Subject: Patrol robot for our housing estates

Hello,

We run security for large housing estates and want a driverless outdoor patrol robot. It should follow the paths day and night, watch through an aimed camera and light, and show notices to residents. We need 150 a year and can pay about 25,000 dollars each.

Our gates and lifts allow 1.4 m in length, 820 mm in width and 1.9 m in height. Our tail lifts allow 150 kg. It must turn round on a 1.5 m path, patrol at 1.6 m/s on the level, climb ramps of 10 degrees and cross thresholds of 30 mm. One patrol lasts four hours.

The camera must look over parked cars from at least 1.4 m. It must turn without end at 50 degrees a second and look 80 degrees up and down. Notices need an upright picture at least 300 mm high, readable in daylight.

It works in rain and sun, up to 40 °C, and must reach IP54. The system runs on 48 V and may draw 1,000 W on patrol. Our charging posts are already installed: two flat-ended pins, 56 mm apart and 170 mm above the ground, supply 48 V at up to 15 A.

Children will run in front of it. It must stop when it touches someone, and anyone nearby must be able to stop it even if its computer hangs. It must not drive off steps or platform edges. If it breaks down, one person must be able to push it away. Our staff should be able to change the battery on site without stripping the covers.

Please send us your proposal.

Regards,
Head of Operations, Estate Security Services

**Design reasoning**

**What the paths ask of the drive**

I size for 125 kg, or 1,226 N. A 10-degree ramp takes 213 N, and rolling at 3% adds 37 N. That makes 250 N, or 22 N m on each of two 350 mm tyres. The brief also wants a turn within 1.5 m. A steered chassis with a 0.8 m wheelbase and 30 degrees of lock runs on a radius of 0.8/tan 30° = 1.4 m, so it needs nearly 3 m. Two driven wheels on one axis turn on the spot. The farthest corner, at the bumper, then lies 661 mm from the centre and sweeps 1.32 m.

**Keeping the driven tyres on the ground**

Two driven wheels need castors at nose and tail. On a rigid frame the castors touch 285 mm ahead of the axle and 395 mm behind it. At the foot of the ramp the front ones rise 50 mm, which leaves the tyres 50 × 395/680 = 29 mm in the air.

So each drive wheel shares a rocker with a front castor. The pivot lies 105 mm ahead of the axle, and the tyre takes 180/285 = 63% of the load on it. I estimate 350 N on each tyre. The ramp then asks for a friction of 250/700 = 0.36, which wet paving should give. Rubber stops end the swing at 11 degrees each way.

A damper with a soft 1 N/mm coil, preloaded to 40 N, presses each wheel down. Its lock-out valve closes only at standstill, because a locked strut could hold a tyre off the ground.

**Motor, gearbox and hub**

A 400 W motor at 3,000 rpm gives 1.27 N m. Through 30:1 at 90% that is 34 N m at the wheel, against the 22 needed, and 100 rpm gives 1.83 m/s. The 2 N m brake holds about 60 N m at the wheel; the ramp asks for 19.

The gearbox should not carry the wheel. A C45 hub shaft runs in two 6205 bearings in an aluminium housing on the rocker, and the gearbox only turns it through a key. The rockers are 10 mm S355 plate.

**Frame and covers at 150 a year**

The frame is welded from 30 × 30 × 2 mm steel tube, with two laser-cut hoops that carry the shells. A 4 mm keel leads a bump from the front beam to the rails.

The price decides the skin. Injection tools for covers half a metre across would weigh heavily on 150 robots. Twelve large shells are therefore vacuum formed from ABS over simple raised tools, and shaped without undercuts. Moulding is kept for smaller visible pieces with much detail (the plinth, the chin and both halves of the head) and for the 16 small blocks that hold shells to the hoops. Small covers are printed.

**Column, lidar and screen**

An aluminium tube of 80 × 60 × 5 mm carries the upper body. A push of 250 N at head height, 0.91 m above its foot, bends it with 228 N m, or 228,000/23,700 = 9.6 MPa. The size is chosen more for stiffness and for the leads inside.

The lidar sits in an open waist ahead of the mast. On top of the head it would see all round, but would take the camera's place. In the waist it loses the view behind, which a wide-angle camera behind a smoked band covers, one of four.

A bright 15.6 inch monitor stands upright, with a picture of 344 × 194 mm. It shares a gasketed room with the computer. For 80 W of heat, a fan moving 9 l/s through filters keeps the air 80/(1.2 × 1,005 × 0.009) = 7 K above the day's, and by my estimate 10 K in the sun.

**Aiming camera and light**

One pod holds the zoom camera and the other the lamp, on a common tilt shaft. A belt drive would need a brake to hold its aim. A single-start worm with a lead angle of 3.6 degrees locks itself, so both axes use a small stepper and a 60-tooth bronze wheel. A sprung leaf of teeth takes up the backlash.

Taking the head as 7 kg at 130 mm, reaching 60 degrees a second in 0.1 s asks for 0.12 × 10.5 = 1.3 N m. For tilt, 3 kg set 30 mm off the axis asks for 0.9 N m. The motor gives 0.2 × 60 × 0.38 = 4.6 N m at low speed, and I rate each axis at 3. A slip ring lets the pan turn without end. The ball bearings of the pan stand 50 mm apart.

**Stopping without the computer**

Two stop buttons, the bumper's switch edge and the brake release lie in series in two channels. Either channel's relay cuts the motors and applies the brakes without software.

Two sensors in the nose watch the ground about 1.3 m ahead of the front castors. From 1.83 m/s, with 0.1 s of reaction and 3.6 m/s² of braking on dry ground, the robot stops in 0.65 m. When they lose the ground, and on any slope, speed is limited to 0.3 m/s and six sensors that look down, four of them at the corners, guard the edges. A keyed handle in the tail opens both brakes for pushing.

**Battery, boxes and leads**

The 48 V, 30 Ah battery holds 1,440 Wh. I estimate 320 W on patrol, which gives 4.5 hours. It lies low behind the motors.

The drivers, converters, charger and main board sit above it in a closed aluminium box without a fan. Its rear wall has 24 sealed sockets, keyed or threaded so that a plug enters only its own or an identically wired twin. Motor leads reach the rockers in slack loops, and the column's leads climb inside the mast.

**Assembly and service**

The welded frame gets its posts and cable clips, then its rear castors and the rockers built on the bench. Lidar, nose, shells, column and head follow. Battery and electronics go in last, through the rear hatch.

To change the battery, staff undo four hatch screws and two strap screws. They unplug the battery and the leads that cross its way, slide it back, lift it 62 mm and draw it out. The electronics box leaves the same way.

**Check against the brief**

- Size: met, at 1.25 × 0.73 × 1.70 m, with the brake handle in and at any tilt. The switch edges asked for below bring it to at most 1.28 × 0.79 m. Moving wheels and nose forward, also asked for below, may add no more than 1.40 − 1.28 = 0.12 m.
- Mass: 125 kg by estimate; to be weighed.
- Turning: met as drawn, 1.32 m, or at most 2 × (661 + 30) = 1,382 mm with those switch edges. To be worked out again once the wheels move forward, since the tail then swings wider.
- Speed: met, 1.83 m/s on the level while the sensors see ground; backward and turning it keeps to 0.3.
- Ramp: met for torque; wet grip to be tested.
- Threshold of 30 mm: to be tested. The front castors ask for about 320 × 62/50 = 400 N. The drivers allow 570 N for two seconds, but wet or slanting edges may defeat the grip. The driven tyres ask for more: from standstill 350 × 0.098 = 34 N m each, all of their rating, and a grip of 98/145 = 0.68. I doubt that wet edges give it, so larger wheels or a run-up must be worked out.
- Four hours: 4.5 by estimate with a new battery; to be tested. Worn to 80% it gives 3.6, so a larger battery or earlier replacement must be settled.
- Power: 48 V met. Patrol stays under 1,000 W, but both motors at full rating would bring the draw to about 1,250 W, so the drivers need a joint limit, which isn't set yet.
- Charging posts: met for position, and by calculation for charging. The contacts are 56 mm apart at 169 mm, and each plate is 22 mm high. The posts' 48 V alone can't fill the battery: its 15 cells at 3.6 V need 54 V. A charger in the electronics box therefore gives 54 V at 9 A. At 95% it draws 54 × 9/(0.95 × 48) = 10.7 A of the posts' 15 A, and the 15 A fuse behind it carries 9 A. An empty battery takes at least 30/9 = 3.3 hours. The charger's heat in the closed box is to be tested.
- Camera: met for height (1,565 mm level, about 1,470 mm looking down), endless pan and looking up, with 90 degrees of tilt. Missed looking down: the pods turn 90 degrees that way too, but straight ahead the robot's own hood hides the ground beyond about 65 degrees. Is that enough for the buyer? The pan is rated at 60 degrees a second against the 50 asked; to be tested, since a stepper loses torque with speed.
- Picture: met, 344 mm high; daylight reading to be tested.
- IP54 and 40 °C: to be tested. The base is open below, so its shells only shed rain and the battery relies on its own sealing. The circuit boards are lacquered against damp, but the squeeze of the head's lower seam gasket is doubtful and must be worked out. Exposed units such as the motors, lidar, nose scanner and the sensors that look down must be ordered to IP54, which the parts list doesn't ask of them yet.
- Stop by touch: missed at the sides and tail, where only distance sensors watch. The bumper's switch edge covers 440 mm of the 732 mm width, at the front only. Switch edges 30 mm deep must also guard corners, sides and tail; the width grows to 732 + 60 = 792 mm. The tail's must leave the charging contacts free, and whether the posts' pins still reach them is to be checked.
- Stop by hand: provided in two channels, by one button on the deck behind the column and one on the hood. The deck's lies 845 mm behind the bumper's front, the hood's 264 mm; the reach from the front is to be tested.
- Edges: to be tested. Down a wet 10-degree slope the robot would need about 240 mm to stop from 0.5 m/s, and the corner sensors look only 200 mm ahead. The limit is therefore 0.3 m/s, for a stop within 240 × 0.3/0.5 = 144 mm. That rests on my guess of the wet grip, so routes must still keep such slopes away from edges.
- Pushing by one person: provided; effort to be tested. A 10-degree ramp takes over 250 N, and the handle locks the brakes open, so the robot could run away downhill. A release that brakes when let go, and a way for one person to manage ramps, are still to be designed.
- Battery change: met, through the hatch.
- Price: not costed; that must be done, against the 25,000 dollars, before release. Formed shells, few moulds and bought drives serve it.

Four more weak spots remain. With the struts open, about 95 N at the head lifts the tail. A child can pull that hard, so the rockers must move forward with their wheels and castors, and the nose with them, as the castors already swing close to the front beam; how far, and the grip, length and turning room it costs, is to be worked out. Braking at 3.6 m/s² pitches the robot the same way, and must be part of that sum. A bump at 1.5 m/s with 15 mm of crush peaks near 19 kN, about what I expect the nose to bear, so a full-speed crash may bend it. It would badly hurt a child, so a laser scanner safety-rated for outdoor use must slow the robot near people and stop it before contact. Whether one fits in the nose is to be checked. The hold of the lidar's pressed dowel and the reach to the pan wheel's screw need a trial.

**Next**

1. Work out the further switch edges, the safety-rated scanner and the move of wheels and nose, and bring them into the model that follows; it has none of them yet.
2. Release it only once tipping, collision, touch, thresholds, pushing on ramps, battery life, price and the camera's view down are settled, and the stop buttons' reach, the edges and the charging are tested.

design.py (build123d, millimetres) builds the pieces and their assembly, and ends with product, the parts list, where each made piece names the folder of its shop programs. Its other words: bodies: what moves as one, the first standing still; joins: how the copies of a body hold; joints: a tree, each at 0 in the pose drawn; stops: copies that meet at the end of a range; loops: pins that close a linkage; couples: gears, screws, belts and cables; rolls: how it runs on the floor; springs: their two ends; cables: drawn only; order: each copy with the way it comes from, and how far; show: about six seconds of the product at work; along: threaded on before the wire is fixed; yearly: how many are made in a year; spec: the ratings, loads, sizes and flows of such a product; drives: what moves each axis. Part 1 of 6:

FILE: design.py
"""Outdoor patrol robot: two drive wheels on rockers, a lidar waist, a screen column and a pan-tilt head with two pods."""

import functools
import math

from build123d import *


X, Y, Z = Vector(1, 0, 0), Vector(0, 1, 0), Vector(0, 0, 1)
ADD, CUT, KEEP = Mode.ADD, Mode.SUBTRACT, Mode.INTERSECT
SIDES = (1, -1)
FAR = 900  # beyond every piece
CROWN = None  # in place of a corner's radius: the point only pulls a smooth curve toward it
PITCH = {2: 0.4, 3: 0.5, 4: 0.7, 5: 0.8, 6: 1, 8: 1.25, 10: 1.5}
CLEAR = {3: 3.4, 4: 4.5, 5: 5.5, 6: 6.6, 8: 9, 10: 11}
INSERT_D, INSERT_PITCH, INSERT_L, INSERT_HOLE = 8, 1, 10, 7.2  # a self-tapping M5 insert, and the pilot hole in which it cuts its thread
POST_THREADS = {3: (6, 7), 5: (8, 14)}  # a standoff's stud and tapped hole
GLUE = 0.15  # the film between a formed shell and what is bonded to it
MOULD_WALL, MOULD_DRAFT = 3, 1
MOULD_FILLET, SHUT_OFF = MOULD_WALL / 2, 4  # inside corners, and the lean of faces on which a mould's halves shut
EDGE_BREAK = 0.3  # on the cut edges of sheet that a hand meets
SUNK = 2.24  # a countersunk head, in diameters
K6 = 0.01  # so much larger than its bore is a bearing's seat on a shaft
FOAM, FOAM_GAP = 3, 2  # a foam gasket, free and fitted

# ---------------------------------------------------------------- base shells, about the middle of the axle
# Angles run from the top toward the tail; lines are (x, radius about the axle, corner radius).
AXLE_Z = 175
SKIRT = -83
WALL = 4
DOME_R, CREASE_X, CREASE_R, STRIP_R = 590, 234, 561, 548
DOME_LINE = [(-320, 0, 0), (-320, STRIP_R, 0), (-243, STRIP_R, 7), (-CREASE_X, CREASE_R, 10), (0, 2 * DOME_R - CREASE_R, CROWN),
             (CREASE_X, CREASE_R, 10), (243, STRIP_R, 7), (320, STRIP_R, 0), (320, 0, 0)]
HOOD_X, HOOD_Z, SEAM = 264, 120, 1.5
DECK_FRONT = -211
CROWN_R = (CREASE_X ** 2 / (DOME_R - CREASE_R) + DOME_R - CREASE_R) / 2
LIP_ANGLE, LIP_X, LIP_END_R, LIP_BLEND, LIP_LINE = 34, (231, 218), 9, 2, [(-24, -14, 0), (-15, 18, 11), (2, 18, 11), (34, -14, 0)]  # the raised lip across the deck
DECK_REAR = 360
NOSE_X, NOSE_SLOT_X, NOSE_SLOT_Z, NOSE_SLOT_R = 238, 222, 42, 8
NOSE_NOTCH = [(170, -44), (216, SKIRT - 18)]  # the panel is cut away under the bumper
PANEL_TILT = 12  # the openings in nose and tail panel are routed from so far above the level
LEDGE_X, LEDGE_R = 326, 468  # the shoulder's flat, on which the flank's rim lies
SHOULDER_X, FOOT_X = 267, 240
SHOULDER_LINE = [(215, 0, 0), (215, 566, 0), (291, 538, 8), (LEDGE_X, 496, 8), (LEDGE_X, 0, 0)]
FLANK_LINE = [(280, 0, 0), (280, 499, 0), (328.5, 495, 8), (335.5, 463, 12), (352, 330, CROWN), (357, 200, 0), (357, 0, 0)]
ARCH_R = 246
COVER_R, COVER_LOW, COVER_CORNER, COVER_X, COVER_H, COVER_BEVEL, COVER_DRAFT = 232, -76, 40, 342, 24, 11, 3
BLOCK_R, BLOCK_X, BLOCK_W = 529, 215, 30  # bonded blocks that hang the shells on the hoops
BLOCK_ANGLES = {"Hood": (-72, -29), "Deck": (-16, 29), "Nose panel": (-96, -87), "Tail panel": (87, 96)}
HATCH_X, HATCH_ANGLES, HATCH_LUG_T = 255, (45, 72), 6  # the rear cover is the service hatch
SHOULDER_SCREW_R, SHOULDER_ANGLES = 479, (-92, -26, 26, 92)
FLANK_SCREW_X, FLANK_SCREW_R, FLANK_ANGLES = 336, 452, (-70, -38, -6, 26, 92)
COVER_SCREW_R, COVER_ANGLES, COVER_POCKET_R, COVER_SEAT = 222, (-102, -36, -26, 26, 36, 102), 8, 14  # each screw sits in a pocket of the bevel
SHORT_POST, FLANK_POST, MIDDLE_POST, COVER_POST, LONG_POST = 55, 65, 75, 85, 95  # M5 hexagon standoffs
SONAR_L, SONAR_W, SONAR_H, SONAR_STEM = 58, 36, 7, 22
HOOD_SONAR, CORNER_SONAR, FLANK_SONAR = (182, 74.5), (308, 75), (350, 49)  # x or radius, and angle
GRILLE_R, GRILLE_ANGLE, GRILLE_D, GRILLE_SLOT, GRILLE_PITCH, GRILLE_SLOTS, GRILLE_LEAN = 363, 21, 96, 6, 12, 8, 30
GRILLE_RECESS, FLANK_HOLE, FLANK_HOLE_D = (108, 1.5), (380, 66), 8  # the grille's sunk field; a vent hole over the slit, by radius and angle
SPEAKER_X, SPEAKER_D, SPEAKER_PCD = 325, 118, 108
SLIT, SLIT_W = ((272, 107), (450, 125)), 8
LAMP_X, LAMP_FRAME_X, LAMP_PROUD, LAMP_BORDER = 262, 246, 4, 5
LAMP_OUTLINE = [(-600, 97), (-535, 97), (-449, 108), (-449, 51), (-535, 30), (-600, 30)]
LAMP_LED, LED_D = (303, -82), 18
FLUTE_W, FLUTES_Z, FLUTES_Y = 2, range(40, 96, 10), (-520, -495, -470)
TAIL_LAMP_R, TAIL_LAMP_ANGLE, TAIL_LAMP_SPAN = (459, 488), 60, 18
ANTENNA, ANTENNA_TOP, ANTENNA_HOLE = (182, 5), 578, 12  # the hole passes an SMA plug
STOP_ANGLE, ISOLATOR_ANGLE, HOOD_STOP_ANGLE, PANEL_HOLE = 20, 27, -40, 22.25  # 22 mm panel devices
STOP_CONTACTS, ISOLATOR_CONTACTS = (20, 38, 47), (45, 54, 62)  # width, length, and depth behind the panel
RELEASE_AT, RELEASE_DEEP, RELEASE_PULL = (-198, 82), 60, 20  # x and angle of the handle in the tail panel that opens both brakes
RELEASE_BARREL, RELEASE_CONTACTS = 19, (26, 34, 28)  # its contact block: width, height above the barrel's axis, length

# ---------------------------------------------------------------- frame
TUBE, TUBE_WALL, TUBE_R = 30, 2, 3
BEAM_HOLE_X, BEAM_NUT_D, BEAM_HOLE = 120, 10, 10.2  # round M6 nuts are welded through the beams, so that no screw crushes a tube
ARM_X, ARM_T = 227, 10  # the rockers' plates
CASTOR_Y, CASTOR_H, CASTOR_D, CASTOR_TRAIL = 340, 195, 160, 55
CASTOR_PLATE, CASTOR_HOLES, PAD_T = (110, 140), (80, 105), 10  # castor plate 140 x 110, holes 105 x 80
CASTOR_X = ARM_X - ARM_T / 2 - CASTOR_PLATE[0] / 2
END_BEAM_Y, BOX_BEAM_Y, POST_Y, FRAME_RAIL_X, PIVOT_BEAM_X = 490, 75, 105, 185, 258
LOW_BEAM_Z = CASTOR_H + PAD_T + TUBE / 2
END_BEAM_Z, BOX_BEAM_Z, TOP_BEAM_Z, STOP_BEAM = 202, 395, 632, (-320, 309)
FRAME_RAIL_Y, FRAME_RAIL_Z, FRAME_RAIL_L = (CASTOR_Y - POST_Y) / 2, LOW_BEAM_Z + TUBE, CASTOR_Y + POST_Y + TUBE
POST_L = TOP_BEAM_Z - FRAME_RAIL_Z - TUBE
BEAMS = [STOP_BEAM, (CASTOR_Y, LOW_BEAM_Z)] + [(s * y, z) for y, z in ((END_BEAM_Y, END_BEAM_Z), (BOX_BEAM_Y, BOX_BEAM_Z), (POST_Y, TOP_BEAM_Z)) for s in (-1, 1)]
PIVOT_BEAMS = [(s * POST_Y, LOW_BEAM_Z) for s in (-1, 1)]  # they end short of the tyres
HOOP_T, HOOP_R, HOOP_INNER_R = 3, (508, 541), (200, 236)
CLIP_D, CLIP_RISE, CLIP_SCREW, CLIP_Y, CLIP_Z = 18, 11.3, 21, 90, 494  # the P-clips of the looms
JUNCTION, JUNCTION_R, JUNCTION_ANGLE, JUNCTION_SCREWS, JUNCTION_PORTS, JUNCTION_PITCH = (186, 34, 20), 514, 58.5, 170, 7, (20, 16)  # behind the hatch, one on each hoop
MAST_PLATE_T = 8
MAST_PLATE_Z = TOP_BEAM_Z + TUBE / 2 + MAST_PLATE_T
KEEL_T, KEEL_HOLES = 4, [(14, 12), (290, 70)]  # the plate that takes a bump from the front beam to the rails; y and diameter of its holes
KEEL_ENDS = [Vector(0, y + s * TUBE / 2, z - TUBE / 2 + TUBE_R) for s, y, z in ((1, -END_BEAM_Y, END_BEAM_Z), (-1, -POST_Y, LOW_BEAM_Z))]
KEEL_RUN = KEEL_ENDS[1] - KEEL_ENDS[0]
KEEL_LINE = [(110, KEEL_T * KEEL_RUN.Z / KEEL_RUN.Y, 0), (110, 6, 0), (54, 52, 50), (54, 155, 90), (FRAME_RAIL_X, 325, 30), (FRAME_RAIL_X, KEEL_RUN.length, 0)]  # its waist clears the castors
HOOP_FOOT_Z, HOOP_GUSSET = SKIRT + 8, [(-470, 6), (-380, 114), (-470, 170), (-510, 170), (-510, 6)]

# ---------------------------------------------------------------- drives and suspension
TYRE_D, TYRE_W, TYRE_X, RIM_D = 2 * AXLE_Z, 76, 300, 203  # 3.00-8
PIVOT_Y, PIVOT_Z, ARM_SWING = -POST_Y, 165, 11  # each rocker carries a drive wheel behind its pivot and a castor ahead of it
PIVOT_D, PIVOT_TUBE_D, PIVOT_TUBE_L, BUSH_D, BUSH_FLANGE, SHIM_T = 16, 28, 50, 18, 1, 0.5
CLEVIS_T, CLEVIS_W = 5, 40
CLEVIS_GAP = PIVOT_TUBE_L + 2 * (BUSH_FLANGE + SHIM_T) + 0.2  # the shims are chosen from 0.1 to 1 to suit the gap as bent and coated
BUMP_D, BUMP_H, BUMP_STUD, BUMP_STOPS = 20, 20, 10, [(-330, 56), (POST_Y, -32)]  # on the rocker's upper edge, from the axle
STRUT_FOOT, STRUT_HEAD, STRUT_EYE_R, STRUT_PIN = (25, 72), (-40, 265), 15, 10  # from the axle; a sprung damper stands on each rocker behind its pivot, and presses the drive wheel down
STRUT_L, STRUT_STROKE, STRUT_TUBE, STRUT_ROD = math.dist(STRUT_FOOT, STRUT_HEAD), 64, (28, 138), 10
STRUT_FORK, STRUT_COIL, STRUT_SEATS = 20, (32, 38), (46, 28)  # DIN 71752 forks 10 x 20; the coil's inside and outside, and its seats from head and foot
STRUT_RATE, STRUT_FREE = 1, 170  # the coil's N/mm and free length: it is preloaded, and still presses with the wheel at its lowest
LUG_SEAT, LUG_HOOK, LUG_TOE = 26, 19, 5  # the strut's lug: its length along the top and down the back of its beam, and its width at both ends
STRUT_EYE_T = 9.4  # both eyes are ground on both sides, so that the forks' gap of 10.3 clears them however thick the plate is rolled
EYE_STOCK, EYE_ROOT = (ARM_T - STRUT_EYE_T) / 2, STRUT_FOOT[1] - STRUT_EYE_R - 1
GEARBOX_PILOT, GEARBOX_PCD, GEARBOX_L, GEARBOX_RATIO, OUTPUT_D, KEY_W = 60, 75, 79, 30, 14, 5
MOTOR_PCD, MOTOR_TURN, MOTOR_L, BRAKE_L, ENCODER_L = 70, 45, 75, 30, 22  # 60 mm servo flange: 50 pilot, 70 circle, 14 shaft
HUB_X = ARM_X + ARM_T / 2  # housing and hub shaft are measured from the arm's outer face
WHEEL_BEARING, WHEEL_BEARINGS_AT, HUB_SEAL, HUB_SEAL_AT = (25, 52, 15), (2, 34), (30, 52, 7), 51  # 6205
HOUSING_OUT = [(GEARBOX_PILOT - 1, -3), (GEARBOX_PILOT - 0.04, -2.5), (GEARBOX_PILOT - 0.04, 0), (87, 0), (88, 0.5), (88, 22), (66, 33), (66, 57), (64, 58)]
WHEEL_SEAT = WHEEL_BEARING[1] - 0.02  # N7
HOUSING_IN = [(53, -3), (WHEEL_SEAT, -2.5), (WHEEL_SEAT, 17), (45, 17), (45, 34), (WHEEL_SEAT, 34), (WHEEL_SEAT, 57.5), (53, 58)]
HUB_FLANGE, WHEEL_PCD, WHEEL_PILOT = (61, 71), 64, 40
HUB_OUT = [(24, -3), (25 + K6, -2.5), (25 + K6, 49), (29, 49), (30, 50.5), (30, HUB_FLANGE[0]), (83, HUB_FLANGE[0]), (84, HUB_FLANGE[0] + 0.5), (84, HUB_FLANGE[1] - 0.5),
           (83, HUB_FLANGE[1]), (WHEEL_PILOT - 0.1, HUB_FLANGE[1]), (WHEEL_PILOT - 0.1, 76), (WHEEL_PILOT - 2, 77)]
HOUSING_THREAD, HUB_BORE_DEEP, KEY_Z, KEYWAY_R, CHIP_ROOM = 14, 30, (7.5, 32.5), 9.3, (20, 22.5, 26)  # DIN 6885 key 5 x 5 x 25; the keyway runs out into a groove
SPACER_BORE, SPACER_L = 25.2, WHEEL_BEARINGS_AT[1] - WHEEL_BEARINGS_AT[0] - WHEEL_BEARING[2]  # faced to the length of the housing's shoulder, plus 0.03 at most
SPACER_OUT = [(30, 0), (31, 0.5), (31, 7), (44.4, 7), (44.4, 10), (31, 10), (31, SPACER_L - 0.5), (30, SPACER_L)]
CIRCLIPS = {10: (9.6, 1, 1.1), 16: (15.2, 1, 1.1), 20: (19, 1.2, 1.3), 25: (23.9, 1.2, 1.3)}  # DIN 471: groove diameter, thickness, groove width
PIN_GRIP = CLEVIS_GAP + 2 * CLEVIS_T
PIN_CLIP = PIN_GRIP + 0.6  # leaves room for the scatter of the bends
PIN_OUT = [(21, -4), (22, -3.5), (22, 0), (PIVOT_D + 0.04, 0), (PIVOT_D + 0.04, CLEVIS_T - 0.5), (PIVOT_D - 0.05, CLEVIS_T),
           (PIVOT_D - 0.05, PIN_CLIP + 2.5), (PIVOT_D - 1.5, PIN_CLIP + 3.5)]
PIVOT_TUBE_OUT = [(PIVOT_TUBE_D - 1, -PIVOT_TUBE_L / 2), (PIVOT_TUBE_D, 0.5 - PIVOT_TUBE_L / 2), (PIVOT_TUBE_D, PIVOT_TUBE_L / 2 - 0.5), (PIVOT_TUBE_D - 1, PIVOT_TUBE_L / 2)]

# ---------------------------------------------------------------- battery and electronics
PAN_T, PAN_X, PAN_Y, PAN_FLANGE_Y = 3, 185, 85, 120
FLOOR_Z = AXLE_Z + SKIRT + PAN_T
BATTERY, BATTERY_Y, BATTERY_SOCKETS = (330, 270, 120), 185, {"battery": (-50, 30), "battery data": (50, 16)}  # it lies flat, and slides out through the hatch
CRADLE_T, CRADLE_Z, CRADLE_FRONT, CRADLE_TAB_X, CRADLE_SIDE_H = 2, LOW_BEAM_Z + TUBE / 2, BATTERY_Y - BATTERY[1] / 2 - 1, 150, 24
BATTERY_Z = CRADLE_Z + CRADLE_T
STRAP_T, STRAP_W, STRAP_TOP = 3, 30, BATTERY[2] + 2 * FOAM_GAP
BUFFER_H, BUFFER_STUD, BUFFER_THREAD = 20, 18, 8
RUNNER_T, RUNNER_W, RUNNER_LEG, RUNNER_PIN_Z, RUNNER_EYE, LUG_SCREW_Z = 6, 30, 36, 22, 10.3, -25  # the electronics box slides in through the hatch on two runners
BOX_Z, BOX_T, BOX_X, BOX_Y, BOX_H, BOX_FLANGE_Y, BOX_SIDE_T = BOX_BEAM_Z + TUBE / 2 + BUFFER_H + RUNNER_T, 4, 158, 215, 100, 242, 6
RUNNER_FRONT = -BOX_Y - BOX_T - 1.2
LID_T, LID_SKIRT, LID_Z, LID_SCREWS = 1.5, 40, BOX_H + FOAM_GAP, [(k * 146, s * 235) for k in (-1, 0, 1) for s in SIDES]
POWER_THREAD, SIGNAL_THREAD, SOCKET_PITCH, SOCKET_L = 24, 16, 1.5, (10, 16)  # sealed sockets in the box's rear wall: M24 and M16, inside and outside length
POWER_SOCKETS = {name: (35 * (k - 2.5), 30) for k, name in enumerate(("left motor", "battery", "dock", "isolator", "column", "right motor"))}
SIGNAL_SOCKETS = {name: (36 * (k - (len(row) - 1) / 2), z) for z, row in (
    (58, ("left junction", "left speaker", "stop", "audio", "battery data", "bumper", "right speaker", "right junction")),
    (79, ("release", "lidar", "network", "computer", "head", None, "scanner"))) for k, name in enumerate(row) if name}
SOCKET_KINDS = {  # insert, poles, angle of the key, leads: a plug goes only into its own socket, or into a twin that is wired alike
    "Battery socket": ("40 A, pins, key A", 2, 0, ["battery"]), "Isolator socket": ("40 A, sleeves, key B", 2, 60, ["isolator"]),
    "Dock socket": ("20 A, pins, key C", 3, 120, ["dock"]), "Column socket": ("16 A, sleeves, key D", 4, 180, ["column"]),
    "Right motor socket": ("hybrid, four sleeves of 20 A and eight for brake and encoder, key E", 12, 240, ["right motor"]),
    "Left motor socket": ("hybrid, four sleeves of 20 A and eight for brake and encoder, key F", 12, 300, ["left motor"]),
    "Stop socket": ("M12 A-coded, sleeves", 4, 0, ["stop"]), "Bumper socket": ("M12 B-coded, sleeves", 5, 45, ["bumper"]), "Release socket": ("M12 C-coded, sleeves", 4, 90, ["release"]),
    "Junction socket": ("M12 A-coded, sleeves", 8, 0, ["right junction", "left junction"]), "CAN socket": ("M12 A-coded, pins", 5, 0, ["battery data", "computer"]),
    "Audio socket": ("M12 B-coded, pins", 4, 45, ["audio"]), "Speaker socket": ("M12 T-coded, sleeves", 4, 135, ["right speaker", "left speaker"]),
    "Head socket": ("M12 L-coded, sleeves", 4, 180, ["head"]), "Network socket": ("M12 D-coded, sleeves", 4, 225, ["network"]), "Lidar socket": ("M12 X-coded, sleeves", 8, 270, ["lidar", "scanner"])}
COAX_THREAD, COAX_PITCH, COAX_HOLE = 6.35, 25.4 / 36, 6.5  # 1/4-36, as on an SMA jack
COAX_SOCKETS = {f"{hand} {band}": (s * 140, z) for band, z in (("LTE", 80), ("GNSS", 37)) for s, hand in zip(SIDES, ("right", "left"))}
FAN, FAN_HOLES = (92, 25), 82.5
MODULES = {"Servo driver": ((118, 76, 34), [(78, -170), (-78, -170)]), "Contactor": ((50, 44, 46), [(44, 56)]), "Fuse block": ((100, 36, 28), [(84, 135)]),
           "Converter 24 V": ((100, 56, 30), [(84, -102)]), "Converter 12 V": ((100, 56, 30), [(84, -44)]), "Amplifier": ((100, 56, 26), [(-84, -44)]),
           "Router": ((110, 80, 28), [(-80, 26)]), "Battery charger": ((120, 36, 34), [(80, 97.5)]), "Fuse block 12 V": ((60, 36, 28), [(64, 8)]),
           "Precharge relay": ((48, 30, 26), [(118, 50)]), "Brake chopper": ((100, 56, 30), [(-84, -102)])}  # size, and places on the tray
EARTH_SCREW = (-141, 26)  # the router's outer screw also holds the bonding lead
EAR = 6  # a module's screws lie so far beyond its ends, clear of the runners, and are set with thread sealant
BOARD_T, BOARD_POST = 1.6, 10
CHASSIS_BOARD, CHASSIS_HOLES, CHASSIS_AT = (150, 110), (140, 100), (-79, 125)
CHASSIS_PLUGS = {"supply": (-57, -47), "contactor": (-39, -47), "precharge": (-24, -47), "brakes": (-12, -47), "right driver": (12, -47), "left driver": (43, -47),
                 "left junction": (-52, 47), "stop": (-30, 47), "bumper": (-13, 47), "head": (4, 47), "right junction": (26, 47), "battery data": (45, 47), "computer": (58, 47), "release": (-19, 39)}

# ---------------------------------------------------------------- nose and tail
BUMPER_D, BUMPER_X, BUMPER_Y, BUMPER_Z, BUMPER_BOW = 30, 220, -628, 182, 1100
BUMPER_SCREWS_X, BUMPER_SCREW_BACK = (-205, -110, 110, 205), 24
BUMPER_RAIL, BUMPER_CAP_T, BUMPER_CAP_SCREWS = (32, 26, 7), 6, (-5, -22)  # the rail's depth, height and web; an end cap's screws, from the bumper's middle
CARRIER_T, TONGUE_W = 6, 60
CARRIER_Z = END_BEAM_Z - TUBE / 2 - CARRIER_T
SHELF_T, SHELF_Z, SHELF_H, SHELF_X, SHELF_FRONT_Y, SHELF_CORNER_Y, SHELF_BACK_Y = 2, END_BEAM_Z + TUBE / 2, 100, 212, -588, -563, -468
SHELF_WING = [(SHELF_X, -508), (HOOD_X - 4, -500), (HOOD_X - 4, -440)]
SCANNER_Y, GUARD_SCREWS = -535, (70, -573)
SILL, SILL_AT, SILL_TURN = (74, 22, 12), (173, -571), 11  # a sloping sill each side of the guard: its size, and the middle and slant of its front edge
SHELF_PORT_D, SHELF_PORT_Z = 20, 22  # passes the plug of the scanner's lead
DROP_Y, DROP_SCREWS = -540, [(-18, 0), (18, 0)]
CORNER_DROP_Y, DROP_TILT, DROP_BRACKET_W, DROP_BRACKET_T, DROP_LEG, DROP_FLANGE = 485, 30, 48, 3, 22, 28  # a sensor in each corner looks down and out beyond the tyres' track
GROUND_SENSOR, GROUND_X, GROUND_SCREWS, GROUND_TILT, SHELF_LIP = (36, 20, 16), 170, [(-12, 0), (12, 0)], 15, 30  # two more look far ahead through the nose's slot
CHARGE_W, CHARGE_H, CHARGE_L, CONTACT_X = 120, 36, 102, 28

# ---------------------------------------------------------------- column
COLUMN_Y, COLUMN_HALF, COLUMN_FLAT, SPLIT_Y = 8, 136, 21, -22
PLINTH_Z, PLINTH_RISE, PLINTH_FRONT, COLLAR_D, COLLAR_Z = 764, 4.2, -204, 132, 758
OPENING, OPENING_Y, OPENING_R = (200, 176), 26, 40  # the mast's way through deck and plinth
LIDAR_Y, LIDAR_D, LIDAR_H, LIDAR_PLATE_T, LIDAR_PCD, LIDAR_PINS, LIDAR_LEAD = -130, 109, 81, 6, 92, 44, (20, 28)
LIDAR_PIN_DEEP = 5  # in the plate: one dowel is pressed in, and the other is shut in a blind slot by the lidar
LIDAR_Z = MAST_PLATE_Z + MIDDLE_POST + LIDAR_PLATE_T
MAST, MAST_WALL, MAST_Y, FLANGE_T = (80, 60), 5, 35, 8
MAST_FOOT, MAST_BOLTS, MAST_WAY = (160, 140), (124, 48), (60, 40)
NECK_Z = 1410
MAST_Z = MAST_PLATE_Z + FLANGE_T
MAST_L = NECK_Z - FLANGE_T - MAST_Z
MAST_POST_X, MAST_PORT_D, MAST_PORTS_Z = 25, 25, (945, 1225)
MAST_LEADS = {"column": (7, 6, -2), "network": (6, -1, 4), "computer": (4, -7, 0), "audio": (4, -2, -5), "head": (5, 14, -8)}  # diameter, and place in the mast's foot
WEDGE_T, WEDGE_TOP, WEDGE_SCREW_Z = 1.5, 827, 795
WEDGE_Y = MAST_Y - MAST[1] / 2 - MIDDLE_POST
WEDGE_LINE = [(-134, SPLIT_Y - 1.5), (-40, WEDGE_Y - WEDGE_T / 2), (40, WEDGE_Y - WEDGE_T / 2), (134, SPLIT_Y - 1.5)]
MICROPHONE_D, MICROPHONE_Z = 10, 790
SCREEN_Z, SCREEN_FACE_Y, HOUSING_HALF_H, HOUSING_WALL, HOUSING_DRAFT, HOUSING_R = 1064, -129, 214, 3, 3, 12
BEZEL, BEZEL_T, LIT = (246, 398), 3, (194, 344)  # 15.6 inch panel
SCREEN_PLATE_T, SCREEN_POSTS_Z, SCREEN_BLOCKS, VESA = 6, 150, (232, 240), 100
SCREEN_PLATE_Y = MAST_Y - MAST[1] / 2 - LONG_POST
BACK_T, BACK_SCREWS_Z, BACK_SEAM = 4, (826, 1246), 0.5
WIDE_FOAM, WIDE_GAP, SEAL_W = 5, 3.5, 5  # the column's foam: free, fitted, and its ring's width
SEAL_Y, STIFFENER_T, FRAME_W, FRAME_T = SPLIT_Y + WIDE_GAP, 6, 10, 4  # the housing's frame presses its foam on floor, roof and the back's battens
BATTEN_W, RIB_W, RIBS_Z = 10, 24, (835, 976, 1255)
BULKHEAD_T, LEAD_D, GROMMET_HOLE = 6, 4, 12  # floor and roof of the sealed room for computer and display
ROOM_H = 2 * (HOUSING_HALF_H - 1.5 * BULKHEAD_T)
COLUMN_FLOOR_Z, COLUMN_ROOF_Z = SCREEN_Z - ROOM_H / 2 - BULKHEAD_T, SCREEN_Z + ROOM_H / 2
FLOOR_LEAD, ROOF_LEADS = (80, 22), [(64, 50), (64, 66), (-64, 66), (-64, 50)]  # the microphone's and the cameras' grommets, about the column's axis
VENTS_Z, VENT_SLOT, VENT_PITCH, VENT_SLOTS = (916, 1175), (8, 92), 13, 7
VENT_HOOD, VENT_WALL, FILTER = (104, 120, 28), 2, (108, 108, 8)
SHROUD_Y, SHROUD_T, SHROUD_WALL, SHROUD_SCREWS = 102, 8, 3, [(s * 61, 110) for s in SIDES]  # about the column's axis
COMPUTER, COMPUTER_Z, COMPUTER_HOLES = (130, 46, 170), 1085, (50, 186)
COLUMN_TOP = SCREEN_Z + HOUSING_HALF_H
CHIN_Z, CHIN_NOSE, CHIN_ROUND, CHIN_EDGE = 806, -204, 106, 3
CHIN_SEAM, CHIN_PADS, CHIN_PAD = 0.5, (63, 82), (200, 8)  # the pads lie this far ahead of the housing's back
CHIN_SEAT = SCREEN_Z - HOUSING_HALF_H - CHIN_SEAM
CHIN_TOP = [(-215, 834, 0), (-131, 849, 0), (-124, CHIN_SEAT + (SPLIT_Y + 124) * math.tan(math.radians(HOUSING_DRAFT)), 0), (SPLIT_Y, CHIN_SEAT, 0)]
CHIN_RISE = [(-215, CHIN_Z, 0), (-150, CHIN_Z, 200), (SPLIT_Y, WEDGE_TOP, 0)]
CAMERA_PLATE_T, CAMERA_TAB, CAMERA_TAB_W, CAMERA_Z, CAMERA_SCREWS, SEAT_SCREWS = 3, 92, 52, 1348, 38, 181
CAMERA_PLATE_Z = COLUMN_TOP + 1
MAST_PLAY, MAST_PINS = 0.5, [(25, -1), (-25, -1), (0, 1)]  # round the extruded tube; x and face of the pins that floor, roof and camera plate are welded against
BAND_Z, BAND_TOP, BAND_T, BAND_LIP, CAP_TOP = 1292, 1401, 3, 6, 1422
SEAT_DRAIN_X, SEAT_DRAIN_D = 42, 3
BAND_SEAM = 16  # beside the rear camera's view

# ---------------------------------------------------------------- head
PAN_AXIS_Y, TILT_Z = 12, 1565
NECK_PCD, NECK_SPIGOT, NECK_FLOOR, NECK_H = 115, 140, 8, 36  # head base: four M6 on a 115 circle
NECK_DECK, DRAIN_D, DRAIN_Z, DRAIN_ANGLES = 16, 4, 18.5, (60, 120)  # water that gets under the head's skirt runs out at the back, 5 below the bearing
NECK_SHOULDER = CAP_TOP + FOAM_GAP - NECK_Z  # presses cap and band down through a gasket
NECK_OUT = [(NECK_SPIGOT - 2, 0), (NECK_SPIGOT, 1), (NECK_SPIGOT, NECK_SHOULDER), (155, NECK_SHOULDER), (156, NECK_SHOULDER + 0.5), (156, NECK_H - 1.5),
            (153, NECK_H), (143, NECK_H), (143, NECK_H + 5), (141, NECK_H + 6)]
NECK_IN = [(21, 0), (20, 0.5), (20, NECK_FLOOR - 0.5), (21, NECK_FLOOR), (52, NECK_FLOOR), (52, NECK_DECK), (130, NECK_DECK), (130, NECK_H + 5), (132, NECK_H + 6)]
HEAD_BEARING, SHAFT_D, SHAFT_BORE, FLAT_DEEP, FLAT_W = (20, 32, 7), 20, 12.5, 1, 6  # 6804
SHAFT_SEAT, HUB_BORE, SET_D = SHAFT_D + K6, SHAFT_D + 0.03, 5
SPINDLE_SEAT = SHAFT_D - 0.02  # g6: the inner rings stand still, slide on by hand and are bonded
PAN_HUB_Z, HEAD_FLOOR_Z, HEAD_FLOOR_T = 1431, 1488, 8
SPINDLE_Z, SPINDLE_PCD = NECK_Z + NECK_FLOOR, 38
WHEEL_HUB, WHEEL_FACE, TEETH, MODULE, WORM_D, BACKLASH = 25, 6, 60, 1, 16, 0.1
WORM_X, WORM_Z = (TEETH * MODULE + WORM_D) / 2, 30
LEAF_T, LEAF_PLAY, LEAF_SEAT, WHEEL_L = 3, 0.1, 25, 37  # the wheel is split: two springs turn a leaf of its teeth against the thread's other flank
LEAF_Z, STAGGER = WHEEL_HUB + WHEEL_FACE, math.degrees(2 * BACKLASH / (TEETH * MODULE))
SPRING_D, SPRING_WIRE, SPRING_COILS, SPRING_FREE, SPRING_L, SPRING_R = 3.8, 0.6, 8, 13, 10.5, 21
POCKET_W, POCKET_DEEP, FITTING_D, FITTING_AT = 4, 2, 3, (0, 22)  # a pin through both parts keeps their teeth in line until they are in mesh
LEAD = math.pi * MODULE
LEAD_ANGLE = math.degrees(math.atan(MODULE / WORM_D))
WHEEL_LEAD = TEETH * LEAD * WORM_D / MODULE
WORM_TURN = Rot(0, 0, TEETH * (STAGGER / 2 - 360 * (WORM_Z - WHEEL_HUB - WHEEL_FACE / 2) / WHEEL_LEAD))  # the thread bears on the wheel with one flank, and on the leaf with the other
LEAF_TURN = Rot(0, 0, 180 * (WHEEL_FACE + LEAF_T) / WHEEL_LEAD - 1.25 * STAGGER)  # beside the worm's middle plane the play is a little more
SPINDLE_CLIP = HEAD_FLOOR_Z + WHEEL_L - SPINDLE_Z
SPINDLE_OUT = [(19, -5), (19.96, -4.5), (19.96, 0), (49, 0), (50, 0.5), (50, 5.5), (49, 6), (23.5, 6), (23.5, PAN_HUB_Z - SPINDLE_Z), (SPINDLE_SEAT, PAN_HUB_Z - SPINDLE_Z),
               (SPINDLE_SEAT, SPINDLE_CLIP + 3.5), (19, SPINDLE_CLIP + 4)]
PAN_HUB_L, PAN_HUB_D, PAN_HUB_T, PAN_HUB_PCD = HEAD_FLOOR_Z - PAN_HUB_Z, 44, 9, 62
PAN_HUB_FLANGE = PAN_HUB_L - HEAD_FLOOR_T
PAN_HUB_OUT = [(PAN_HUB_D - 1, 0), (PAN_HUB_D, 0.5), (PAN_HUB_D, PAN_HUB_FLANGE - PAN_HUB_T), (75, PAN_HUB_FLANGE - PAN_HUB_T), (76, PAN_HUB_FLANGE - PAN_HUB_T + 0.5), (76, PAN_HUB_FLANGE - 0.5),
               (75, PAN_HUB_FLANGE), (PAN_HUB_D - 0.04, PAN_HUB_FLANGE), (PAN_HUB_D - 0.04, PAN_HUB_L - 0.5), (PAN_HUB_D - 1, PAN_HUB_L)]
HEAD_SEAT = HEAD_BEARING[1] - 0.02  # N7
PAN_HUB_IN = [(33, 0), (HEAD_SEAT, 0.5), (HEAD_SEAT, 7), (28, 7), (28, PAN_HUB_L - 7), (HEAD_SEAT, PAN_HUB_L - 7), (HEAD_SEAT, PAN_HUB_L - 0.5), (33, PAN_HUB_L)]
WHEEL_TIPS = MODULE * (TEETH + 2)
WHEEL_OUT = [(23.5, 0), (23.5, 1), (31, 1), (32, 1.5), (32, WHEEL_HUB), (WHEEL_TIPS, WHEEL_HUB), (WHEEL_TIPS, LEAF_Z), (LEAF_SEAT - 0.04, LEAF_Z), (LEAF_SEAT - 0.04, WHEEL_L - 0.3),
             (LEAF_SEAT - 0.6, WHEEL_L)]
SET_SCREW_Z = 8
WORM_BEARING, WORM_SHOULDER, WORM_THREAD, WORM_SET, WORM_BORE = (10, 22, 6), 27, 10, -20, 24  # 6900
WORM_RUN_OUT = WORM_THREAD + 2.5  # the thread ends in 45 degree cones, so that no feather edge is left
WORM_OUT = [(9.4, -33), (10 + K6, -32.7), (10 + K6, -WORM_SHOULDER), (13, -WORM_SHOULDER), (13, -WORM_RUN_OUT), (WORM_D + 2 * MODULE, -WORM_THREAD), (WORM_D + 2 * MODULE, WORM_THREAD),
            (13, WORM_RUN_OUT), (13, WORM_SHOULDER), (10 + K6, WORM_SHOULDER), (10 + K6, 32.7), (9.4, 33)]
WORM_SEAT = WORM_BEARING[1] - 0.01  # K7
STEPPER, STEPPER_L, STEPPER_HOLES, STEPPER_FACE = 42, 34, 31, -35.5  # NEMA 17
STEPPER_PILOT, PILOT_SEAT = (22, 2), 22.05  # between the pilot and the worm's bearing lies a shim, chosen to preload both bearings by 0.01 to 0.03
WORM_BLOCK_LINE = [(STEPPER_FACE, 0), (37, 0), (37, 51), (WORM_SHOULDER, 51), (WORM_SHOULDER, 8), (-WORM_SHOULDER, 8), (-WORM_SHOULDER, 51), (STEPPER_FACE, 51)]
WORM_BLOCK_SCREWS, SENSOR_SCREWS = [(48, -15), (48, 15)], [(-28, -8), (-28, 8)]
DOWEL, BLOCK_DOWELS = (4, 10), [(WORM_X, s * 22) for s in SIDES]  # they hold each worm's centre distance to 0.03
DOWEL_SLOT = (4.6, DOWEL[0] + 0.03)  # of two dowels the second stands in a slot that points at the first, so that their distance may scatter
CHEEK_X, CHEEK_T, CHEEK_W, CHEEK_TOP, CHEEK_R, CHEEK_FOOT_Y, TILT_SEAL = 63, 15, 90, 70, 8, 32, (18, 30, 5)
CHEEK_SCREW, CHEEK_THREAD, FLOOR_STOCK = HEAD_FLOOR_Z - HEAD_FLOOR_T / 2 - TILT_Z, 11.5, 0.5
CHEEK_FOOT, CHEEK_SEAT = CHEEK_SCREW - 5.5, (HEAD_BEARING[1] + 0.02, HEAD_BEARING[2] + 0.2)  # H7: the cheeks slide onto the outer rings, which are bonded
TILT_HOME_SCREWS = [(-y, x) for x, y in SENSOR_SCREWS]  # the tilt's home switch lies at the lower end of its range, so it is always sought the same way
STOP_PIN, STOP_PIN_X, STOP_PIN_R, STOP_PIN_ANGLE, STOP_PIN_DEEP = (5, 16), 57, 21, 109, 6  # hard stops at 95 degrees each way
HEAD_BOARD, HEAD_BOARD_X, HEAD_BOARD_HOLES = (66, 92), 54, [(x, y) for x in (26, 63) for y in (-39, 39)]
HEAD_PLUGS = {"slip ring": (-28, 10), "pods": (-28, -8), "pan": (-10, -41), "tilt": (-10, 41), "pan home": (-28, -26), "tilt home": (-28, 26), "eyes": (28, 0)}
TILT_SHAFT_X, SHAFT_WINDOW = 99, (8, 36, 10)  # middle, length and width of the leads' way in
TILT_END_D, TILT_BODY_D, DOG_D, DIMPLE = TILT_SEAL[0], 23.5, 3.5, (3.6, 1.3)  # two dog-point screws of each pod stand in dimples of the shaft
HEAD_Z, HEAD_HALF, HEAD_WALL, HEAD_LOW, HEAD_EDGE, SKIRT_D = 1575, 82, 3, 1474, 4.5, 152
SKIRT_FILLET, POST_FILLET = 1.2, 1  # at the roots of skirt and screw posts
HEAD_LINE = [(-HEAD_HALF, 0, 0), (-HEAD_HALF, 98, 13), (0, 150, CROWN), (HEAD_HALF, 98, 13), (HEAD_HALF, 0, 0)]
JAW, NAPE = 1.75, 1.4  # how much the head's circle is drawn out downward, in front and behind
HEAD_DRAFT, HEAD_PARTING, HEAD_GATE = 0.7, -0.15, (0, -122, 0)
GATE_POCKET = (8, 0.6)  # in the back of each black panel, over the stub of the sprue
LAP, LAP_GAP, REBATE, TONGUE, LAP_LEAN = 3, 2.2, (1.2, 3.8), (1.4, 2.9), 0.1  # the front half laps over a tongue of the rear one, which presses a foam strip; depths under the skin
CROWN_SCREW, CROWN_BOSS, CROWN_FLOOR, CROWN_BRIDGE = (45, 108), 11.5, 4, (54, 16, 99)  # two screws from behind draw the halves together, by a bridge that is bonded under the front's crown
HEAD_SCREW_X, HEAD_SCREW_Z = 74, 1529
FACE_LINE = [(-68, -81, 10), (-68, 68, 18), (0, 106, CROWN), (68, 68, 18), (68, -81, 10)]
FACE_T, EYE_X, EYE_ANGLE, EYE_D = 1.5, 35, -84, 46
POD_X, POD_R, POD_FLAT, POD_WALL, POD_FLAT_WALL, POD_FRONT, POD_REAR = 134, 55, 47, 3, 5, -85, 105
POD_HUB_D, POD_HUB_SCREWS, POD_BOSS = 160, (80, 28), 34
POD_HUB_OUT = [(POD_HUB_D - 1, -4), (POD_HUB_D, -3.5), (POD_HUB_D, -0.5), (POD_HUB_D - 1, 0), (POD_BOSS - 0.1, 0), (POD_BOSS - 0.1, 11.5), (POD_BOSS - 1, 12)]
POD_HUB_IN = [(TILT_END_D + 1, -4), (TILT_END_D + 0.03, -3.5), (TILT_END_D + 0.03, 12)]
POD_SET_Z, SPIGOT_L, BEZEL_L = 7.5, 12, 12
POD_CORD, POD_GLAND, POD_GROOVE, POD_RING_Y, POD_LEAD_IN = 2.5, 2, 3.2, POD_FRONT + 3.6, 0.8  # the O-ring goes in over a 30 degree lead-in and stops short of the screw holes
SPIGOT_SCREW_Y, SPIGOT_SCREW_ANGLE, SEAL_WASHER = 8.6, 25, (3, 7, 1)  # from the tube's end, and from the upright toward the outside
WINDOW_R, WINDOW_X, GLASS_T, MASK_T = 46, 40, 3, 2
SHIELD_R, SHIELD_T, SHIELD_WRAP, SHIELD_Y, SHIELD_SCREWS_Y, SHIELD_THREAD = 61, 1.5, 128, (-110, 118), (-39, 54), 5.5
WIPER_Z, WIPER_PARK, WIPER_L, WIPER_SWEEP, SERVO_Y, SERVO_HOLES = -40, 149, 64, 110, -61, (-19.2, 8.6)
WIPER_D, WIPER_FLATS, WIPER_BOSS, WIPER_LIFT, WIPER_T = 8, 6.8, 14.4, 4, 3
WIPER_BORE = 8.1  # reamed

ZOOM_LOW, ZOOM_SCREWS_Y, ZOOM_RIB = -30, (-20, 10), (26, 30, 32)  # inner and outer face of the shelf's ribs, and their height at the root
EMITTERS, LAMP_BOARD, LAMP_BOARD_HOLES, LAMP_PLUG = [(x, z) for x in (-12, 12) for z in (-23, 0, 23)], (74, 72), (64, 62), (-27, 0)


# ================================================================ features and places
def at(origin, z=Z, x=None):
    """A place whose z axis points along z."""
    return Plane(origin, x_dir=x, z_dir=z).location


def spot(place, x=0, y=0, z=0):
    return (place * Pos(x, y, z)).position


def way(place, axis=Z):
    return spot(place, *axis) - place.position


def polar(radius, angle):
    """(y, z) about the axle."""
    return radius * math.sin(math.radians(angle)), radius * math.cos(math.radians(angle))


def ring_of(pcd, count=4, start=45):
    return [(pcd / 2 * math.cos(a), pcd / 2 * math.sin(a)) for a in (math.radians(start + 360 * k / count) for k in range(count))]


def corners(width, height):
    return [(sx * width / 2, sy * height / 2) for sx in SIDES for sy in SIDES]


def block(x0, x1, y0, y1, z0, z1, mode=ADD):
    with Locations(((x0 + x1) / 2, (y0 + y1) / 2, (z0 + z1) / 2)):
        Box(abs(x1 - x0), abs(y1 - y0), abs(z1 - z0), mode=mode)


def rod(d, start, along, length, mode=ADD):
    with Locations(at(start, along)):
        Cylinder(d / 2, length, align=(Align.CENTER, Align.CENTER, Align.MIN), mode=mode)


def bore(d, start, along, depth):
    rod(d, start, along, depth, CUT)


def turn(outside, inside=(), place=Location(), mode=ADD):
    """Revolves about z what lies between two lines of (diameter, z)."""
    inside = inside or [(0, outside[0][1]), (0, outside[-1][1])]
    line = list(dict.fromkeys((d / 2, 0, z) for d, z in [*outside, *inside[::-1]]))
    add(place * Solid.revolve(Face(Wire.make_polygon(line)), 360, Axis.Z), mode=mode)


def through(d, z0, z1, lead_in=0.5):
    """The line of a bore with a lead-in at each end."""
    return [(d + 2 * lead_in, z0), (d, z0 + lead_in), (d, z1 - lead_in), (d + 2 * lead_in, z1)]


def drilled(d, start, along, depth):
    turn([(d, 0), (d, depth), (0, depth + 0.3 * d)], place=at(start, along), mode=CUT)


def tapped(d, start, along, depth):
    bore(d, start, along, depth)
    drilled(d - PITCH[d], start, along, depth + 3 * PITCH[d])


def countersunk(d, start, along, depth):
    turn([(SUNK * d + 4, -2), (CLEAR[d], (SUNK * d - CLEAR[d]) / 2), (CLEAR[d], depth)], place=at(start, along), mode=CUT)


def dowel_slot(point, angle=0):
    with BuildSketch() as slot, Locations(point):
        SlotOverall(*DOWEL_SLOT, rotation=angle)
    return slot.sketch


def clip_groove(d, z, toward=1):
    """A DIN 471 groove that starts at z."""
    groove, _, width = CIRCLIPS[d]
    z0, z1 = sorted((z, z + toward * width))
    turn([(d + 1, z0), (d + 1, z1)], [(groove, z0), (groove, z1)], mode=CUT)


def break_edges(piece, t, size):
    """Along both sides of what the laser cuts out of sheet t thick."""
    across = [edge for edge in piece.edges().filter_by(GeomType.LINE) if abs(edge.length - t) < 1e-4]
    cut_faces = [face for face in piece.faces() if any(edge in across for edge in face.edges())]
    if size:
        chamfer([edge for face in cut_faces for edge in face.edges() if edge not in across and not edge.is_closed], size)


def shifted(line, by):
    """An open line of (x, y, corner radius), moved to its right."""
    points, out = [Vector(x, y) for x, y, _ in line], []
    runs = [(b - a).normalized() for a, b in zip(points, points[1:])]
    for point, (*_, radius), a, b in zip(points, line, [runs[0], *runs], [*runs, runs[-1]]):
        moved = point + (a + b).cross(Z) * (by / (1 + a.dot(b)))
        out.append((moved.X, moved.Y, radius and radius + by * math.copysign(1, a.cross(b).Z)))
    return out


def figure(line):
    """The closed figure through (x, y, corner radius)."""
    with BuildSketch() as sketch:
        with BuildLine():
            for a, b, c in zip(line, line[1:] + line[:1], line[2:] + line[:2]):
                if b[2] is CROWN:
                    Bezier(a[:2], b[:2], c[:2])
                elif a[2] is not CROWN:
                    Line(a[:2], b[:2])
        make_face()
        for x, y, radius in line:
            if radius:
                fillet(sketch.vertices().sort_by_distance((x, y))[0], radius)
    return sketch.sketch


def rounded(width, height, radius):
    with BuildSketch() as sketch:
        RectangleRounded(width, height, radius)
    return sketch.sketch


def folded(middle, t, radius):
    """The section of a sheet that is bent along its middle line."""
    line = [(x, y, radius + t / 2 if 0 < k < len(middle) - 1 else 0) for k, (x, y) in enumerate(middle)]
    return figure(shifted(line, t / 2) + shifted(line, -t / 2)[::-1])


def prism(sketch, plane, start, end, mode=ADD):
    extrude(plane.offset(start) * sketch, end - start, dir=plane.z_dir, mode=mode)


def about_axle(line, inset=0):
    """The solid that a line sweeps about x, made smaller all over by inset."""
    with BuildPart() as solid:
        revolve(Plane((0, 0, 0), X, Y) * figure(shifted(line, inset)), Axis.X)
    return solid.part


def on_skin(skin, start, toward):
    """The place where a ray first meets a shell: z stands square to it, and x lies level."""
    point, normal = min(skin.find_intersection_points(Axis(start, toward)), key=lambda hit: (hit[0] - Vector(start)).length)
    normal = normal if normal.dot(Vector(toward)) < 0 else -normal
    return at(point, normal, Z.cross(normal))


def radial(x, radius, angle):
    """A place about the axle: z points away from it, and x along it."""
    return Rot(-angle, 0, 0) * Pos(x, 0, radius)


def facing(side):
    return Rot(0, 0, 90 - 90 * side)


# ================================================================ base shells
@functools.cache
def dome(inset=0):
    return about_axle(DOME_LINE, inset)


@functools.cache
def shoulder_skin(inset=0):
    return about_axle(SHOULDER_LINE, inset)


@functools.cache
def flank_skin(inset=0):
    return about_axle(FLANK_LINE, inset)


def on_dome(x, angle):
    return on_skin(dome(), (x, *polar(FAR, angle)), (0, *polar(-1, angle)))


def on_shoulder(x, angle):
    return on_skin(shoulder_skin(), (x, *polar(FAR, angle)), (0, *polar(-1, angle)))


def on_flank(radius, angle):
    return on_skin(flank_skin(), (FAR, *polar(radius, angle)), -X)


def mirrored(place, side):
    """The same place on the left (side -1) or right flank."""
    flip = lambda v: Vector(side * v.X, v.Y, v.Z)
    return at(flip(place.position), flip(way(place)), flip(way(place, X)))


def pierce(d, place):
    bore(d, spot(place, z=5), -way(place), 10 + WALL)


def dome_panel(half, y0, y1, z0, z1):
    with BuildPart() as panel:
        add(dome())
        block(-half, half, y0, y1, z0, z1, KEEP)
        add(dome(WALL), mode=CUT)
    return panel.part


def hood_sonars(end):
    return [on_dome(s * HOOD_SONAR[0], end * HOOD_SONAR[1]) for s in SIDES]


def corner_sonars():
    return [on_shoulder(CORNER_SONAR[0], end * CORNER_SONAR[1]) for end in (-1, 1)]


def flank_sonars(side):
    return [mirrored(on_flank(FLANK_SONAR[0], end * FLANK_SONAR[1]), side) for end in (-1, 1)]


def tail_led(side):
    return mirrored(on_flank(sum(TAIL_LAMP_R) / 2, TAIL_LAMP_ANGLE), side)


def deck_openings(grow=0):
    with BuildSketch() as sketch:
        with Locations((0, OPENING_Y)):
            RectangleRounded(*(side + 2 * grow for side in OPENING), OPENING_R + grow)
        with Locations((0, LIDAR_Y)):
            Circle(LIDAR_D / 2 + 1.5 + grow)
    return sketch.sketch


def make_hood():
    with BuildPart() as hood:
        add(dome_panel(HOOD_X, -FAR, DECK_FRONT - SEAM, HOOD_Z, FAR))
        pierce(PANEL_HOLE, on_dome(0, HOOD_STOP_ANGLE))
        for place in hood_sonars(-1):
            pierce(SONAR_STEM, place)
    return hood.part


@functools.cache
def deck_skin(inset=0):
    """The dome with the lip, which follows its crown."""
    crown, (foot, top) = Axis((0, 0, DOME_R - CROWN_R), Y), LIP_X
    with BuildPart() as lip:
        revolve((Plane.YZ * Pos(0, DOME_R) * figure(shifted(LIP_LINE, inset))).rotate(crown, -20), crown, 40)
        prism(figure([(s * (x - inset), z, 0) for s in SIDES for x, z in ((foot, DOME_R - 70), (top, DOME_R + 30))[::s]]), Plane.XZ, -FAR, FAR, KEEP)
        ends = lip.faces().sort_by(Axis.X)
        fillet([edge for end in (ends[0], ends[-1]) for edge in end.edges().sort_by(Axis.Z)[1:]], LIP_END_R - inset)
    with BuildPart() as skin:
        add(dome(inset))
        add(Rot(-LIP_ANGLE, 0, 0) * lip.part)
        fillet(new_edges(dome(inset), Rot(-LIP_ANGLE, 0, 0) * lip.part, combined=skin.part), LIP_BLEND)
    return skin.part


def make_deck():
    with BuildPart() as deck:
        add(deck_skin())
        block(-HOOD_X, HOOD_X, DECK_FRONT, DECK_REAR, 0, FAR, KEEP)
        add(deck_skin(WALL), mode=CUT)
        prism(deck_openings(), Plane.XY, 0, FAR, CUT)
        for angle in (STOP_ANGLE, ISOLATOR_ANGLE):
            pierce(PANEL_HOLE, on_dome(0, angle))
        for s in SIDES:
            bore(ANTENNA_HOLE, spot(radial(s * ANTENNA[0], ANTENNA_TOP, ANTENNA[1])), (0, *polar(-1, ANTENNA[1])), 20)
    return deck.part


def hatch_screws():
    return [radial(s * HATCH_X, STRIP_R, angle) for angle in HATCH_ANGLES for s in SIDES]


def make_rear_cover():
    with BuildPart() as cover:
        add(dome_panel(HOOD_X, DECK_REAR + SEAM, FAR, HOOD_Z, FAR))
        for place in hood_sonars(1):
            pierce(SONAR_STEM, place)
        for place in hatch_screws():
            pierce(CLEAR[5], place)
    return cover.part


def slanted(reach, z):
    """How high a point of the nose or tail panel lies, seen from the router."""
    return z * math.cos(math.radians(PANEL_TILT)) - reach * math.sin(math.radians(PANEL_TILT))


def nose_openings():
    """The scanner's slot, and the ways of the bumper's tongues."""
    with BuildSketch() as sketch:
        with BuildLine():
            end = slanted(CREASE_R + 4, NOSE_SLOT_Z)
            sill = ThreePointArc((-NOSE_SLOT_X, end), (0, slanted(DOME_R, NOSE_SLOT_Z)), (NOSE_SLOT_X, end))
            Polyline(sill @ 1, (NOSE_SLOT_X, 20), (-NOSE_SLOT_X, 20), sill @ 0)
        make_face()
        fillet(sketch.vertices(), NOSE_SLOT_R)
        with Locations([(s * BEAM_HOLE_X, slanted(DOME_R - 10, BUMPER_Z - AXLE_Z)) for s in SIDES]):
            RectangleRounded(TONGUE_W + 20, 16, 5)
    return sketch.sketch


def nose_notch():
    """Seen from as far below the level as the slot is from above."""
    return figure([(s * x, slanted(-DOME_R, z), NOSE_SLOT_R) for s in SIDES for x, z in NOSE_NOTCH[::s]])


def make_nose_panel():
    with BuildPart() as panel:
        add(dome_panel(NOSE_X, -FAR, 0, SKIRT, HOOD_Z - SEAM))
        prism(nose_openings(), Plane.XZ.rotated((-PANEL_TILT, 0, 0)), 0, FAR, CUT)
        prism(nose_notch(), Plane.XZ.rotated((PANEL_TILT, 0, 0)), 0, FAR, CUT)
    return panel.part


def tail_opening():
    with BuildSketch() as sketch:
        with Locations((0, slanted(DOME_R - WALL, END_BEAM_Z - TUBE / 2 - CHARGE_H / 2 - AXLE_Z))):
            RectangleRounded(CHARGE_W + 4, CHARGE_H + 5, 6)
    return sketch.sketch


def make_tail_panel():
    with BuildPart() as panel:
        add(dome_panel(NOSE_X, 0, FAR, SKIRT, HOOD_Z - SEAM))
        prism(tail_opening(), Plane.XZ.rotated((PANEL_TILT, 0, 0)), -FAR, 0, CUT)
        pierce(PANEL_HOLE, on_dome(*RELEASE_AT))
    return panel.part


@functools.cache
def make_shoulder():
    with BuildPart() as shoulder:
        add(shoulder_skin())
        block(FOOT_X, FAR, -FAR, FAR, SKIRT, FAR, KEEP)
        add(shoulder_skin(WALL), mode=CUT)
        block(0, SHOULDER_X, -FAR, FAR, HOOD_Z - SEAM, FAR, CUT)  # only the feet reach in under the hood
        bore(2 * LEDGE_R, (0, 0, 0), X, FAR)
        for angle in SHOULDER_ANGLES:
            countersunk(5, (LEDGE_X, *polar(SHOULDER_SCREW_R, angle)), -X, WALL)
        for place in corner_sonars():
            pierce(SONAR_STEM, place)
        for end in SIDES:  # head lamp in front, reversing lamp behind
            pierce(LED_D, on_shoulder(LAMP_LED[0], end * LAMP_LED[1]))
            bore(LED_D + 7, (LEDGE_X, *polar(sum(TAIL_LAMP_R) / 2, end * TAIL_LAMP_ANGLE)), -X, WALL)
    return shoulder.part


def grille():
    """The ends of the slots, which fill a round field and fall toward the tail."""
    field = Location(polar(GRILLE_R, GRILLE_ANGLE), -GRILLE_LEAN)
    rows = [GRILLE_PITCH * (k - (GRILLE_SLOTS - 1) / 2) for k in range(GRILLE_SLOTS)]
    return [[spot(field, s * math.sqrt((GRILLE_D - GRILLE_SLOT) ** 2 / 4 - row ** 2), row) for s in SIDES] for row in rows]


def grille_field(side):
    return mirrored(on_flank(GRILLE_R, GRILLE_ANGLE), side)


def flank_hole(side):
    return mirrored(on_flank(*FLANK_HOLE), side)


def lamp_outline(grow=0):
    with BuildSketch() as sketch:
        Polygon(*LAMP_OUTLINE[::-1], align=None)
        if grow:
            offset(amount=grow)
    return sketch.sketch


def flank_openings():
    """Seen from the side: wheel arch, vent slit and the head lamp's notch."""
    with BuildSketch() as sketch:
        Circle(ARCH_R)
        SlotCenterPoint((Vector(SLIT[0]) + Vector(SLIT[1])) / 2, SLIT[1], SLIT_W)
        add(lamp_outline(LAMP_BORDER + 0.5))
    return sketch.sketch


@functools.cache
def make_right_flank():
    with BuildPart() as flank:
        add(flank_skin())
        block(LEDGE_X + 0.3, FAR, -FAR, FAR, SKIRT, FAR, KEEP)
        add(flank_skin(WALL), mode=CUT)
        prism(flank_openings(), Plane.YZ, 0, FAR, CUT)
        with BuildSketch(Plane.YZ):
            for a, b in grille():
                SlotCenterPoint((a + b) / 2, b, GRILLE_SLOT)
        extrude(amount=FAR, mode=CUT)
        for angle in FLANK_ANGLES:
            turn([(12, -5), (12, 0), (CLEAR[5], 0), (CLEAR[5], 10)], place=at((FLANK_SCREW_X, *polar(FLANK_SCREW_R, angle)), -X), mode=CUT)
        for place in flank_sonars(1):
            pierce(SONAR_STEM, place)
        pierce(LED_D, tail_led(1))
        pierce(FLANK_HOLE_D, flank_hole(1))
        bore(GRILLE_RECESS[0], spot(grille_field(1), z=-GRILLE_RECESS[1]), way(grille_field(1)), WALL)
    return flank.part


def make_left_flank():
    with BuildPart() as flank:
        add(mirror(make_right_flank(), Plane.YZ, mode=Mode.PRIVATE))
    return flank.part


def cover_skin(inset=0, below=0):
    """The wheel cover stands on z = 0; its y is the robot's z."""
    with BuildPart() as cover:
        with BuildSketch(Plane.XY.offset(-below)) as outline:
            grown = below * math.tan(math.radians(COVER_DRAFT)) - inset
            Circle(COVER_R + grown)
            with Locations((0, COVER_LOW - grown)):
                Rectangle(FAR, FAR, align=(Align.CENTER, Align.MIN), mode=KEEP)
            fillet(outline.vertices(), COVER_CORNER + grown)
        extrude(amount=COVER_H + below - inset, taper=COVER_DRAFT)
        fillet(cover.edges().group_by(Axis.Z)[-1], COVER_BEVEL - inset)
        for angle in COVER_ANGLES:
            with BuildPart(mode=CUT) as pocket:
                with BuildSketch(Plane.XY.offset(COVER_SEAT - inset)):
                    SlotCenterPoint(polar(COVER_SCREW_R + 10, angle), polar(COVER_SCREW_R, angle), 2 * (COVER_POCKET_R + 0.85 * inset))
                extrude(amount=COVER_H, taper=-10)
                fillet(pocket.edges().group_by(Axis.Z)[0], 3 + 0.75 * inset)
            if not inset:  # the sheet rounds the tool's edge by its own thickness
                fillet(cover.edges(Select.NEW), WALL)
    return cover.part


@functools.cache
def make_wheel_cover():
    with BuildPart() as cover:
        add(cover_skin())
        add(cover_skin(WALL, 1), mode=CUT)
        for angle in COVER_ANGLES:
            bore(CLEAR[5], (*polar(COVER_SCREW_R, angle), COVER_SEAT), -Z, WALL)
    return cover.part
